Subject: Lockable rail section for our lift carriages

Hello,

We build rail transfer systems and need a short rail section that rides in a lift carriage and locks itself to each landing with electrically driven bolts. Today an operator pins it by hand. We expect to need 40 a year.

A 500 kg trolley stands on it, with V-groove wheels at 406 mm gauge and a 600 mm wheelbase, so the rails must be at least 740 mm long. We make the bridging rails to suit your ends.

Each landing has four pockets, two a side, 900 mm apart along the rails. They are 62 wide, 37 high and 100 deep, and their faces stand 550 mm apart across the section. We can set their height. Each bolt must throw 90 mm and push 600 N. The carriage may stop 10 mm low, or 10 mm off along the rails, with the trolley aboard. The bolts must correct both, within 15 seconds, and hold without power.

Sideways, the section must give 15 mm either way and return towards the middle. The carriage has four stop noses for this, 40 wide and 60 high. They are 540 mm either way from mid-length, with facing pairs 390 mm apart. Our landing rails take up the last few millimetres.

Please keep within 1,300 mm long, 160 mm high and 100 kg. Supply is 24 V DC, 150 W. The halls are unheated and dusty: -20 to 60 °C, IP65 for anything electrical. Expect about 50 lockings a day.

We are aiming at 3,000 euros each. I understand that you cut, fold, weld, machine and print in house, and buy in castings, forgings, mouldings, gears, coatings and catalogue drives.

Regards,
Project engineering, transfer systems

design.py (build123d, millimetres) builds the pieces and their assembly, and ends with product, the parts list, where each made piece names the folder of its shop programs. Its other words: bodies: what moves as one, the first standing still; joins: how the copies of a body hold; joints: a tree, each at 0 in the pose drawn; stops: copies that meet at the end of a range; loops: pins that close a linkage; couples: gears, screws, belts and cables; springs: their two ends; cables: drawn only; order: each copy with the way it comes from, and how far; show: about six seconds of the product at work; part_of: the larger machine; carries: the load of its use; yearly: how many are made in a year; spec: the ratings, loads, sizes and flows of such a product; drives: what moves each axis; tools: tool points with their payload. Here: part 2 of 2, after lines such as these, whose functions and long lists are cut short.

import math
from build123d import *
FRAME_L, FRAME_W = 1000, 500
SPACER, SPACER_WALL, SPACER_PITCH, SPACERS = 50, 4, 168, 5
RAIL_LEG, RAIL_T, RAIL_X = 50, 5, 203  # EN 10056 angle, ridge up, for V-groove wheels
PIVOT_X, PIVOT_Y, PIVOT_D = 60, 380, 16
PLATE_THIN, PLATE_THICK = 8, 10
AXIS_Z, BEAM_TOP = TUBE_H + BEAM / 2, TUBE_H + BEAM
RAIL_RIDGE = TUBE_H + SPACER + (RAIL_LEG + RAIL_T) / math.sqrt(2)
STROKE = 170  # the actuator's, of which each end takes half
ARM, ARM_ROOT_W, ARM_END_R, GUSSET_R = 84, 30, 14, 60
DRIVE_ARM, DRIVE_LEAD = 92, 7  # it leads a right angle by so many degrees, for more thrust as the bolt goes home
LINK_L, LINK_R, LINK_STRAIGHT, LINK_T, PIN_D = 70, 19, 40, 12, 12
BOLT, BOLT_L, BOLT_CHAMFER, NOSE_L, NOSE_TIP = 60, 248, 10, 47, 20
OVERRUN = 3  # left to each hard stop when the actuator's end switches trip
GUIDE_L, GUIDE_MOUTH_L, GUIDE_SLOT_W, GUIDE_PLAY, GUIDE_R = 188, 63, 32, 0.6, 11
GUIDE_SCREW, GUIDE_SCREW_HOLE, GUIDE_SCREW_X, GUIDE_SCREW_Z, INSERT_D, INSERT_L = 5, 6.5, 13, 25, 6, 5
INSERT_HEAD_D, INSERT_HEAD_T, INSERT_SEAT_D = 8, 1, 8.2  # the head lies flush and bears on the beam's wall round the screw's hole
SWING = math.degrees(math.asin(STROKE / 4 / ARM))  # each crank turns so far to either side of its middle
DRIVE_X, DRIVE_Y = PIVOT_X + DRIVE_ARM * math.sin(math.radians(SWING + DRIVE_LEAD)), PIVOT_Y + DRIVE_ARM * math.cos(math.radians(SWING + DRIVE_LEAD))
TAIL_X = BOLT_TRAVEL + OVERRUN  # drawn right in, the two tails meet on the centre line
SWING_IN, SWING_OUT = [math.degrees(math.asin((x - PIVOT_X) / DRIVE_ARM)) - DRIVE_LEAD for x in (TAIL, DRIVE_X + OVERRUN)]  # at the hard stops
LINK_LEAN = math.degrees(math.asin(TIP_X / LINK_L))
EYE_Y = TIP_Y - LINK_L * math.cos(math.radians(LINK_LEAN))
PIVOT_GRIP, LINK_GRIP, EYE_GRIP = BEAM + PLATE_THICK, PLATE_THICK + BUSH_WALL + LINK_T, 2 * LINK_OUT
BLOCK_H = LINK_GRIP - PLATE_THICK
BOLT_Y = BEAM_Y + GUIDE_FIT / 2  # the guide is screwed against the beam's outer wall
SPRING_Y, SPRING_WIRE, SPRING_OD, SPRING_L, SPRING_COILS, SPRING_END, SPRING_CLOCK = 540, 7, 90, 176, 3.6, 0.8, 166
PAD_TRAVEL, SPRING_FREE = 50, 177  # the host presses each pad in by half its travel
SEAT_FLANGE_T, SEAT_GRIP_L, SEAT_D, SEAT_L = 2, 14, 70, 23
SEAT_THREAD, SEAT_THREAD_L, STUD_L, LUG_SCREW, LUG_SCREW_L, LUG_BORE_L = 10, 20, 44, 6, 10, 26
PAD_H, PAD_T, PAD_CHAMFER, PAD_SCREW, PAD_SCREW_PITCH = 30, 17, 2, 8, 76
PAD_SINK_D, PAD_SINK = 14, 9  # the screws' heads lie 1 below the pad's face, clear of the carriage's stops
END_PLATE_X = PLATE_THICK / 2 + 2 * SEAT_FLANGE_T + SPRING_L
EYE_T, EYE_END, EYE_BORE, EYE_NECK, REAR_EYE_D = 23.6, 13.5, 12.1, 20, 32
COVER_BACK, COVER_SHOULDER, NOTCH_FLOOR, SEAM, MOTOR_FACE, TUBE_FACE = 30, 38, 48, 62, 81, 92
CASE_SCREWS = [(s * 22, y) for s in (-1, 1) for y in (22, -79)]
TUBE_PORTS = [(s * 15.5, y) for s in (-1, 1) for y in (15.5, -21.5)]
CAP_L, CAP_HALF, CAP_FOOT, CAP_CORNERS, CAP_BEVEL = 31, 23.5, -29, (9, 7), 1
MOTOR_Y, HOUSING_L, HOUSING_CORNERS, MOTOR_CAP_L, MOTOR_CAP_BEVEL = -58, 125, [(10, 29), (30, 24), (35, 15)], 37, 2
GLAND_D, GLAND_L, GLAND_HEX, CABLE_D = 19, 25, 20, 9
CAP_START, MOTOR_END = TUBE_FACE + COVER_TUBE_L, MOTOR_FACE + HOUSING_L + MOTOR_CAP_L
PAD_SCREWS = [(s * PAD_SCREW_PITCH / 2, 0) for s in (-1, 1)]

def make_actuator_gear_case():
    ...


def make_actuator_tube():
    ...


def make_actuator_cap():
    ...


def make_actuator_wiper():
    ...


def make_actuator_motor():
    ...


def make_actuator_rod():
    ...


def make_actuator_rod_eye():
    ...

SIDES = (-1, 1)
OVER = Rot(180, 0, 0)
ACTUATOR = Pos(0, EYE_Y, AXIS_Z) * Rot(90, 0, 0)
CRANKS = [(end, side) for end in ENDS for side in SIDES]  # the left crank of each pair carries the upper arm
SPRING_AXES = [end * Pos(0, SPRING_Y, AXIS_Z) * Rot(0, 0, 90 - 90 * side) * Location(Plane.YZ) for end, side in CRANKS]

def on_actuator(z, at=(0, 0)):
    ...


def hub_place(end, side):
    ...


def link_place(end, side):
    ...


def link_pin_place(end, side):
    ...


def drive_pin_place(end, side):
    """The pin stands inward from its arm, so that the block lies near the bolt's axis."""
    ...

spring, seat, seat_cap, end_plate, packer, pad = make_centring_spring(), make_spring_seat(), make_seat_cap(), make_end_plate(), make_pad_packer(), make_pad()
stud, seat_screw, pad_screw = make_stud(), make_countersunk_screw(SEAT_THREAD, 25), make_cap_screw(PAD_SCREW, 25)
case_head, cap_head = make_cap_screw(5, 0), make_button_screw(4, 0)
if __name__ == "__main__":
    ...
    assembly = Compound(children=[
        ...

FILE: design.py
        *[axis * Pos(0, 0, PLATE_THICK / 2 + SEAT_FLANGE_T) * Rot(0, 0, SPRING_CLOCK) * spring for axis in SPRING_AXES],  # Centring spring
        *[axis * Pos(0, 0, END_PLATE_X) * end_plate for axis in SPRING_AXES],  # End plate
        *[axis * Pos(0, 0, END_PLATE_X + PLATE_THICK - 0.1) * seat_screw for axis in SPRING_AXES],  # Seat screw
        *[axis * Pos(0, 0, END_PLATE_X + PLATE_THICK) * packer for axis in SPRING_AXES],  # Pad packer
        *[axis * Pos(0, 0, END_PLATE_X + PLATE_THICK + PLATE_THIN) * pad for axis in SPRING_AXES],  # Pad
        *[axis * Pos(*at, END_PLATE_X + PLATE_THICK + PLATE_THIN + PAD_T - PAD_SINK) * pad_screw for axis in SPRING_AXES for at in PAD_SCREWS],  # Pad screw
        on_actuator(0) * make_actuator_gear_case(),  # Actuator gear case-1
        *[on_actuator(NOTCH_FLOOR, at) * OVER * case_head for at in CASE_SCREWS],  # Actuator case screw
        on_actuator(MOTOR_FACE, (0, MOTOR_Y)) * make_actuator_motor(),  # Actuator motor-1
        on_actuator(TUBE_FACE) * make_actuator_tube(),  # Actuator tube-1
        on_actuator(CAP_START) * make_actuator_cap(),  # Actuator cap-1
        *[on_actuator(CAP_START + CAP_L, at) * cap_head for at in TUBE_PORTS],  # Actuator cap screw
        on_actuator(CAP_START + CAP_L) * make_actuator_wiper(),  # Actuator wiper-1
        on_actuator(2 * EYE_Y - EYE_NECK) * make_actuator_rod(),  # Actuator rod-1
        on_actuator(2 * EYE_Y) * OVER * make_actuator_rod_eye(),  # Actuator rod eye-1
    ])


# ================================================================ product
BLUE, GREY, BLACK, ZINC = "#1c7ad0 paint", "#5a5a5c paint", "#1c1c1e paint", "zinc steel"
S355, STAINLESS = "structural steel S355", "stainless steel 304"
THRUST_N, PEAK_N, HOLD_N, SPEED = 2500, 3500, 4500, 14  # the actuator's catalogue ratings
UNIT = f"electric linear actuator 24 V 6 A, stroke {STROKE}, {THRUST_N} N at {SPEED} mm/s, holds {HOLD_N} N by its no-back brake, with end switches and swivel eye, IP65"
WIRE = "MIG filler ISO 14341-A G3Si1, as laid and coated with the frame"
LOCKED = " with thread lock"
X, Z = [1, 0, 0], [0, 0, 1]
FRONT, BELOW = [0, -1, 0], [0, 0, -1]
CORNERS = ["far left", "far right", "near right", "near left"]
BOLTS = ["Left bolt-1", "Right bolt-1", "Left bolt-2", "Right bolt-2"]
HUBS = ["Left crank hub-1", "Right crank hub-1", "Left crank hub-2", "Right crank hub-2"]
OUTWARD = [-1, 1, 1, -1]
TROLLEY_N, BOLT_N = 5000, 1500  # a trolley of 500 kg on the rails, and each bolt's share of it and of the frame


def made(name, material, finish, **more):
    return {name: {"folder": name.lower().replace(" ", "_"), "material": material, "finish": finish, **more}}


def bought(name, what, material=None, finish=None, grams=None, **more):
    return {name: {"bought": what, **{key: value for key, value in (("material", material), ("finish", finish), ("grams", grams)) if value}, **more}}


def each(name, count, first=1):
    return [f"{name}-{k}" for k in range(first, first + count)]


def pair(name, k):
    """The two copies of a piece that belong to corner or end k, counted from 0."""
    return each(name, 2, 2 * k + 1)


def point(place, *at):
    return [round(v, 3) for v in (place * Pos(*at)).position] if at else [round(v, 3) for v in place.position]


def put(copies, way=None, travel=None, **more):
    return {"put": [copies] if isinstance(copies, str) else copies, **({"from": way, "travel": travel} if way else {}), **more}


def group(name, *steps):
    return {"group": name, "steps": list(steps)}


def along_x(sign):
    return [sign, 0, 0]


def outward_y(end):
    return [0, 1 - 2 * end, 0]


def inward_y(end):
    return [0, 2 * end - 1, 0]


pieces = {
    **made("Side tube", S355, BLUE), **made("Tube cap", S355, BLUE), **made("Cross tube", S355, BLUE), **made("End beam", S355, BLUE),
    **made("Rail spacer", S355, BLUE), **made("Rail", S355, BLUE), **made("Upper pivot plate", S355, BLUE), **made("Lower pivot plate", S355, BLUE),
    **made("Spring lug", S355, BLUE), **made("Bolt guide", "acetal (POM)", "black plastic"),
    **made("Left bolt", STAINLESS, "stainless steel"), **made("Right bolt", STAINLESS, "stainless steel"), **made("Slide block", "phosphor bronze", "bronze"),
    **made("Left crank hub", S355, BLUE), **made("Right crank hub", S355, BLUE), **made("Crank plate", S355, BLUE), **made("Gear sector", "wear steel 450 HB", BLUE), **made("Link", S355, BLUE),
    **made("Pivot pin", "stainless steel 303", "stainless steel"), **made("Link pin", "stainless steel 303", "stainless steel"), **made("Actuator pin", "stainless steel 303", "stainless steel"),
    **made("Spring seat", "rubber NBR", "black rubber"), **made("Seat cap", S355, BLUE), **made("Centring spring", "spring steel", "#1b1d2a paint"),
    **made("End plate", S355, BLUE), **made("Pad packer", STAINLESS, "stainless steel"), **made("Pad", STAINLESS, "stainless steel"),
    **bought("Spacer weld", WIRE, "steel", BLUE, 10), **bought("Rail foot weld", WIRE, "steel", BLUE, 4.4), **bought("Rail end weld", WIRE, "steel", BLUE, 2.8),
    **bought("Plate weld", WIRE, "steel", BLUE, 42), **bought("Lug weld", WIRE, "steel", BLUE, 4.8),
    **bought("Guide screw", "ISO7380 M5x10" + LOCKED, finish=ZINC), **bought("Stop screw", "ISO4762 M10x16" + LOCKED),
    **bought("Guide insert", f"knurled heat-set insert M{GUIDE_SCREW} x {INSERT_L} for a hole of {INSERT_D}, with head {INSERT_HEAD_D} x {INSERT_HEAD_T}", "brass", "brass", 0.6,
             threads=[{"male": False, "d": GUIDE_SCREW, "pitch": 0.8, "from": [0, 0, 0], "to": [0, 0, -INSERT_L]}]),
    **bought("Seat stud", f"ROD M10x{STUD_L}" + LOCKED), **bought("Lug screw", "ISO4026 M6x10"), **bought("Seat screw", "ISO10642 M10x25" + LOCKED), **bought("Pad screw", "ISO4762 M8x25" + LOCKED, finish=ZINC),
    **bought("Pivot bush", "flanged composite bush 16 x 18 x 17, flange 24", "mild steel strip with sintered bronze and PTFE lining", "tin-plated steel", 8.3),
    **bought("Link bush", "flanged composite bush 12 x 14 x 12, flange 20", "mild steel strip with sintered bronze and PTFE lining", "tin-plated steel", 5),
    **bought("Pivot circlip", "shaft circlip DIN 471 16 x 1, groove 15.2 x 1.1", "spring steel", "blackened spring steel", 0.8),
    **bought("Link circlip", "shaft circlip DIN 471 12 x 1, groove 11.5 x 1.1", "spring steel", "blackened spring steel", 0.5),
    **bought("Eye circlip", "shaft circlip DIN 471 12 x 1, groove 11.5 x 1.1", "spring steel", "blackened spring steel", 0.5),
    **bought("Actuator gear case", UNIT, "aluminium A380", GREY, 1700), **bought("Actuator motor", UNIT, "aluminium 6063-T6", BLACK, 1500),
    **bought("Actuator tube", UNIT, "aluminium 6063-T6", "#6a6b6e anodised aluminium", 1200), **bought("Actuator cap", UNIT, "aluminium A380", "#3c3c3e paint", 120),
    **bought("Actuator case screw", UNIT, "steel", ZINC, 2), **bought("Actuator cap screw", UNIT, "steel", ZINC, 0.5), **bought("Actuator wiper", UNIT, "TPU", "#1d3f8f rubber", 1),
    **bought("Actuator rod", UNIT, STAINLESS, "polished stainless steel", 850), **bought("Actuator rod eye", UNIT, "steel", "blackened steel", 110),
}

# Each weld bead that shows, and the piece that it is laid on
beads = {f"{name}-{k + 1}": f"{base}-{k // on_each + 1}" for name, base, bases, on_each in (
    ("Spacer weld", "Rail spacer", 2 * SPACERS, 2), ("Rail foot weld", "Rail spacer", 2 * SPACERS, 2), ("Rail end weld", "End beam", 2, 4), ("Plate weld", "End beam", 2, 1), ("Lug weld", "End beam", 2, 2),
) for k in range(bases * on_each)}
frame = [*beads, *each("Side tube", 2), *each("Tube cap", 4), *each("Cross tube", 2), *each("End beam", 2), *each("Rail spacer", 2 * SPACERS), *each("Rail", 2), *each("Upper pivot plate", 2), *each("Lower pivot plate", 2),
         *each("Spring lug", 2), *each("Bolt guide", 4), *each("Guide insert", 8), *each("Guide screw", 8), *each("Pivot pin", 4), *each("Pivot circlip", 8), *each("Seat stud", 2), *each("Lug screw", 2), *each("Spring seat", 8)[::2], *each("Seat cap", 8)[::2]]
actuator_case = [*[f"Actuator {name}-1" for name in ("gear case", "motor", "tube", "cap", "wiper")], *each("Actuator case screw", 4), *each("Actuator cap screw", 4)]
actuator_rod = ["Actuator rod-1", "Actuator rod eye-1"]
bodies = {
    "frame": frame + each("Centring spring", 4),
    **{f"{corner} pad": [f"{name}-{k + 1}" for name in ("End plate", "Pad packer", "Pad", "Seat screw")] + [*pair("Pad screw", k), f"Spring seat-{2 * k + 2}", f"Seat cap-{2 * k + 2}"] for k, corner in enumerate(CORNERS)},
    **{f"{corner} bolt": [BOLTS[k], f"Stop screw-{k + 1}"] for k, corner in enumerate(CORNERS)},
    **{f"{corner} block": [f"Slide block-{k + 1}"] for k, corner in enumerate(CORNERS)},
    **{f"{corner} crank": [HUBS[k], f"Crank plate-{k + 1}", f"Gear sector-{k + 1}", *pair("Pivot bush", k), *pair("Link pin", k), *pair("Link circlip", k)] for k, corner in enumerate(CORNERS)},
    **{f"{corner} link": [f"Link-{k + 1}", *pair("Link bush", k)] for k, corner in enumerate(CORNERS)},
    "actuator": [*actuator_case, "Actuator pin-1", *pair("Eye circlip", 0)],
    "rod": [*actuator_rod, "Actuator pin-2", *pair("Eye circlip", 1)],
}

# All welds are MIG fillet or flare welds; the beads of those out of sight are left out
# Bought bushes and inserts are drawn at their nominal sizes, and their own tolerances give the press
joins = [
    *[[f"Cross tube-{e}", f"Side tube-{s}", "weld"] for e in (1, 2) for s in (1, 2)],
    *[[f"Tube cap-{k + 1}", f"Side tube-{(OUTWARD[k] + 3) // 2}", "weld"] for k in range(4)],
    *[[f"Rail spacer-{k + 1}", f"{name}-{k // SPACERS + 1}", "weld"] for k in range(2 * SPACERS) for name in ("Side tube", "Rail")],
    *[[f"End beam-{e}", other, "weld"] for e in (1, 2) for other in ("Side tube-1", "Side tube-2", f"Cross tube-{e}", "Rail-1", "Rail-2", f"Upper pivot plate-{e}", f"Spring lug-{e}")],
    *[[f"Lower pivot plate-{e}", other, "weld"] for e in (1, 2) for other in (f"Cross tube-{e}", "Side tube-1", "Side tube-2")],
    *[[bead, base, "weld"] for bead, base in beads.items()],
    *[[f"{name}-{k + 1}", HUBS[k], "weld"] for k in range(4) for name in ("Crank plate", "Gear sector")],
    *[[bush, seat, "press"] for k in range(4) for name, seat in (("Pivot bush", HUBS[k]), ("Link bush", f"Link-{k + 1}")) for bush in pair(name, k)],
    *[[insert, f"Bolt guide-{k + 1}", "press"] for k in range(4) for insert in pair("Guide insert", k)],
    *[[clip, f"{pin}-{k + 1}", "snap"] for name, pin, count in (("Pivot circlip", "Pivot pin", 4), ("Eye circlip", "Actuator pin", 2)) for k in range(count) for clip in pair(name, k)],
    *[[f"Link circlip-{k}", f"Link pin-{k}", "snap"] for k in range(1, 9)],
    *[[pin, f"Crank plate-{k + 1}", "press"] for k in range(4) for pin in pair("Link pin", k)],
    *[[f"Centring spring-{k + 1}", f"Spring seat-{2 * k + 1}", "snap"] for k in range(4)],  # the other end coil sits behind the bead of the pad's seat in the same way, and so carries the pad
]


def lean_gain(arm):
    """How much further a link leans than at full stroke, with its crank's arm at that angle."""
    return math.degrees(math.asin((ARM * math.cos(math.radians(arm)) - PIVOT_X) / LINK_L)) - LINK_LEAN


joints, loops, stops = [], [], []
for k, (corner, (end, side)) in enumerate(zip(CORNERS, CRANKS)):
    block_middle = point(drive_pin_place(end, side), 0, 0, PLATE_THICK + BLOCK_H / 2)
    joints += [
        {"name": f"{corner} crank", "type": "hinge", "on": "frame", "moves": f"{corner} crank", "at": point(end, side * PIVOT_X, PIVOT_Y, AXIS_Z), "axis": [0, 0, -side], "range": [SWING_IN - SWING, SWING_OUT - SWING]},
        {"name": f"{corner} bolt", "type": "slide", "on": "frame", "moves": f"{corner} bolt", "at": point(end, side * (FRAME_W - GUIDE_L) / 2, BOLT_Y, AXIS_Z), "axis": along_x(OUTWARD[k]), "range": [-TAIL_X, OVERRUN]},
        {"name": f"{corner} block", "type": "slide", "on": f"{corner} bolt", "moves": f"{corner} block", "at": block_middle, "axis": outward_y(k // 2),
         "range": [PIVOT_Y + DRIVE_ARM * math.cos(math.radians(turn)) - DRIVE_Y for turn in (SWING_OUT + DRIVE_LEAD, 0)]},
        {"name": f"{corner} link", "type": "hinge", "on": f"{corner} crank", "moves": f"{corner} link", "at": point(link_pin_place(end, side), 0, 0, LINK_GRIP / 2), "axis": [0, 0, -side],
         "range": [SWING - arm - lean_gain(arm) for arm in (SWING_OUT, SWING_IN)]},
        # A pad has no guide and no stop: it hangs on its spring, and the host's walls set its travel
        {"name": f"{corner} pad", "type": "slide", "on": "frame", "moves": f"{corner} pad", "at": point(SPRING_AXES[k], 0, 0, END_PLATE_X), "axis": along_x(OUTWARD[k]), "range": [-PAD_TRAVEL, 0], "holds_by": "load"},
    ]
    loops.append({"between": [f"{corner} crank", f"{corner} block"], "at": block_middle, "axis": Z})
    if k:
        loops.append({"between": [f"{corner} link", "rod" if k > 1 else "actuator"], "at": point(link_place(end, side)), "axis": Z})
    stops += [{"joint": f"{corner} bolt", "at": OVERRUN, "between": [f"Stop screw-{k + 1}", f"End beam-{k // 2 + 1}"]}, {"joint": f"{corner} bolt", "at": -TAIL_X, "between": [BOLTS[k], BOLTS[k ^ 1]]}]
joints += [
    {"name": "rear eye", "type": "hinge", "on": "far left link", "moves": "actuator", "at": point(link_place(*CRANKS[0])), "axis": Z, "range": [lean_gain(SWING_OUT), lean_gain(0)]},
    {"name": "stroke", "type": "slide", "on": "actuator", "moves": "rod", "at": point(on_actuator(CAP_START)), "axis": FRONT, "range": [-STROKE, 0]},
]
couples = [
    {"follows": "far right crank", "drive": "far left crank", "ratio": 1, "between": ["Gear sector-2", "Gear sector-1"]},
    {"follows": "near left crank", "drive": "near right crank", "ratio": 1, "between": ["Gear sector-4", "Gear sector-3"]},
]

# The frame and the cranks are coated once they are welded, with the sectors' teeth masked. Guides, slide blocks and teeth are greased as they go in, and later through the beams' windows.
# Each sector is welded to its hub along its whole upper seam before the crank plate goes on above it; the plate is then welded from above. The guide screws are tightened to 2 N m.
order = [
    put("Side tube-1"), put(each("Cross tube", 2), X, 60), put("Side tube-2", X, 60),
    *[put(pair("Tube cap", e), outward_y(e), 20) for e in (0, 1)],
    put(each("Lower pivot plate", 2), Z, 40), put(each("Rail spacer", 2 * SPACERS), Z, 40), *[put(each("Spacer weld", 4 * SPACERS)[e::2], outward_y(e), 15) for e in (0, 1)],
    put(each("End beam", 2), Z, 100), put(each("Rail", 2), Z, 80), *[put(each("Rail foot weld", 4 * SPACERS)[k::2], along_x(-s), 15) for k, s in enumerate(SIDES)], put(each("Rail end weld", 8), Z, 40),
    put(each("Upper pivot plate", 2), Z, 30), put(each("Plate weld", 2), Z, 15), put(each("Spring lug", 2), Z, 120), put(each("Lug weld", 4), Z, 80),
]
for k in range(4):
    order += [group(f"guide {k + 1}", put(f"Bolt guide-{k + 1}"), put(pair("Guide insert", k), outward_y(k // 2), 15)), put(f"@guide {k + 1}", along_x(OUTWARD[k]), GUIDE_L + 20),
              put(pair("Guide screw", k), outward_y(k // 2), 20), put(BOLTS[k], along_x(OUTWARD[k]), BOLT_L), put(f"Stop screw-{k + 1}", inward_y(k // 2), 30)]
for k, (end, side) in enumerate(CRANKS):
    crank, link = f"{CORNERS[k]} crank", f"{CORNERS[k]} link"
    over, under = (BELOW, Z) if k % 2 else (Z, BELOW)
    along_arm = point(Location((0, 0, 0), hub_place(end, side).orientation), 1, 0, 0)
    (pin, drive_pin), (clip, drive_clip) = pair("Link pin", k), pair("Link circlip", k)
    order += [
        group(link, put(f"Link-{k + 1}"), put(pair("Link bush", k), under, 15)),
        group(crank, put(HUBS[k]), put(f"Gear sector-{k + 1}", BELOW, 20), put(f"Crank plate-{k + 1}", along_arm, 45), put(f"Pivot bush-{2 * k + 1}", BELOW, 25), put(f"Pivot bush-{2 * k + 2}", Z, 25),
              put(f"@{link}", inward_y(k // 2), 90), put(pin, under, 28), put(clip, over, 10), put(drive_pin, over, 28), put(f"Slide block-{k + 1}", under, 20), put(drive_clip, under, 10)),
    ]
for e in (0, 1):
    order += [group(f"crank pair {e + 1}", put(f"@{CORNERS[2 * e]} crank"), put(f"@{CORNERS[2 * e + 1]} crank", along_x(OUTWARD[2 * e + 1]), 150)), put(f"@crank pair {e + 1}", inward_y(e), 160)]
order += [
    put(each("Pivot pin", 4), Z, 110), put(each("Pivot circlip", 8)[::2], Z, 15), put(each("Pivot circlip", 8)[1::2], BELOW, 15),
    put(actuator_case + actuator_rod, path=[[35, 0, 0], [0, 0, 150]]),
    put(each("Actuator pin", 2), Z, 80), put(each("Eye circlip", 4)[::2], Z, 15), put(each("Eye circlip", 4)[1::2], BELOW, 15),
]
for k in range(4):
    out, back = along_x(OUTWARD[k]), along_x(-OUTWARD[k])
    inner, outer = 2 * k + 1, 2 * k + 2
    if k % 2 == 0:
        order += [put(f"Seat stud-{k // 2 + 1}", out, 40), put(f"Lug screw-{k // 2 + 1}", Z, 50)]
    order += [
        put(f"Spring seat-{inner}", out, 30), put(f"Seat cap-{inner}", out, 30), put(f"Centring spring-{k + 1}", out, 40),
        group(f"mount {k + 1}", put(f"End plate-{k + 1}"), put(f"Spring seat-{outer}", back, 20), put(f"Seat cap-{outer}", back, 30), put(f"Seat screw-{k + 1}", out, 30),
              put(f"Pad packer-{k + 1}", out, 15), put(f"Pad-{k + 1}", out, 15), put(pair("Pad screw", k), out, 40)),
        put(f"@mount {k + 1}", path=[[34 * v for v in out], [100 * v for v in outward_y(k // 2)]]),
    ]


def lead(diameter, finish, *stations):
    """A cable through (body, point) stations; a third item is its direction there, else it heads from the station before to the one after."""
    places = [Vector(station[1]) for station in stations]
    ways = [Vector(station[2]) if len(station) > 2 else (places[k] - places[max(k - 1, 0)]).normalized() + (places[k + 1] - places[k]).normalized() if 0 < k < len(places) - 1 else places[k or 1] - places[(k or 1) - 1] for k, station in enumerate(stations)]
    return {"d": diameter, "finish": finish, "through": [[station[0], list(place), list(way.normalized())] for station, place, way in zip(stations, places, ways)]}


def from_motor(x, z, way):
    return ("actuator", point(ACTUATOR, x, MOTOR_Y, MOTOR_END + z), way)


# Supply: 24 V DC from the host, which fuses it at 10 A, limits the current to 6.25 A, and has the reversing contactor and the stop button that cuts it.
# The actuator's own two-core cable, 2 x 1.5 mm2, is its only lead: 6 A at rated thrust; the limit keeps it from the 8 A of its peak. It ends in an IP65 terminal box on the carriage, sent loose with the frame. Its end switches and its brake are inside it and need no wire; there is no encoder.
# The actuator floats, so its end switches say nothing of a single bolt: the host senses each bolt in its pocket, and cuts a stalled drive on time.
CORES = ("#c0281e plastic", "black plastic")
LOOP = [(-85, 32, 36), (-121, 56, 55), (-148, 96, 85), (-160, 144, 112), (-157, 198, 128), (-127, 246, 138), (-76, 282, 146), (-12, 304, 150), (49, 318, 150), (109, 326, 146), (155, 324, 138), (179, 302, 131), (184, 263, 128), (175, 215, 126), (150, 167, 122), (110, 115, 112)]
LEADS = [[(109, 116, 112), (92, 89, 108), (77, 65, 104), (70, 32, 100)], [(111, 114, 112), (101, 88, 108), (92, 62, 104), (90, 21, 100)]]
cables = [
    lead(CABLE_D, "black rubber", from_motor(0, 0, FRONT), from_motor(0, GLAND_L, FRONT), from_motor(0, GLAND_L + 20, FRONT), from_motor(-38, GLAND_L + 58, along_x(-1)), *[("frame", at) for at in LOOP]),
    *[lead(2.4, colour, *[("frame", at) for at in points]) for colour, points in zip(CORES, LEADS)],
    *[lead(5, "yellow rubber", *[("frame", at) for at in points[1:3]]) for points in LEADS],  # crimped splices
]

product = {
    "name": "Bolt-locking rail frame with electric linear actuator",
    "yearly": 40,
    "pieces": pieces,
    "bodies": bodies,
    "joins": joins,
    "joints": joints,
    "loops": loops,
    "stops": stops,
    "couples": couples,
    "springs": [{"copy": f"Centring spring-{k + 1}", "from": ["frame", point(axis, 0, 0, END_PLATE_X - SEAT_FLANGE_T - SPRING_L)], "to": [f"{CORNERS[k]} pad", point(axis, 0, 0, END_PLATE_X - SEAT_FLANGE_T)]} for k, axis in enumerate(SPRING_AXES)],
    "drives": [{"joint": "stroke", "by": ["Actuator gear case-1", "Actuator rod-1"], "rated": THRUST_N, "peak": PEAK_N, "speed": SPEED, "brake": True}],
    "tools": [{"on": f"Rail-{k + 1}", "at": [side * RAIL_X, 0, RAIL_RIDGE], "payload_kg": TROLLEY_N / 20} for k, side in enumerate(SIDES)],
    "cables": cables,
    "order": order,
    "show": [{"move": {"stroke": -STROKE}, "seconds": 2}, *[{"move": {f"{corner} pad": -PAD_TRAVEL / 2 + shift * way for corner, way in zip(CORNERS, OUTWARD)}, "seconds": 0.6} for shift in (15, -15, 0)], {"move": {"stroke": 0}, "seconds": 2.2}],
    "part_of": "lift carriage of a rail transfer system",  # the host also guards the bolts and cranks
    "carries": [{"on": each("Rail", 2), "newtons": TROLLEY_N}],
    "spec": {
        "grams": 85000,
        "volts": 24, "watts": 150, "ip": 65, "celsius": [-20, 60],
        "work": [{"drive": "stroke", "by": "motor", "out": "far right bolt", "travel": 90, "newtons": 600, "rated": THRUST_N}],
        "loads": [{"joint": "stroke", "newtons": HOLD_N},
                  {"on": "Right bolt-1", "newtons": BOLT_N, "way": Z, "at": [TAIL_X + BOLT_L - NOSE_L, BOLT_Y, AXIS_Z]}],  # all four corners are alike
    },
}
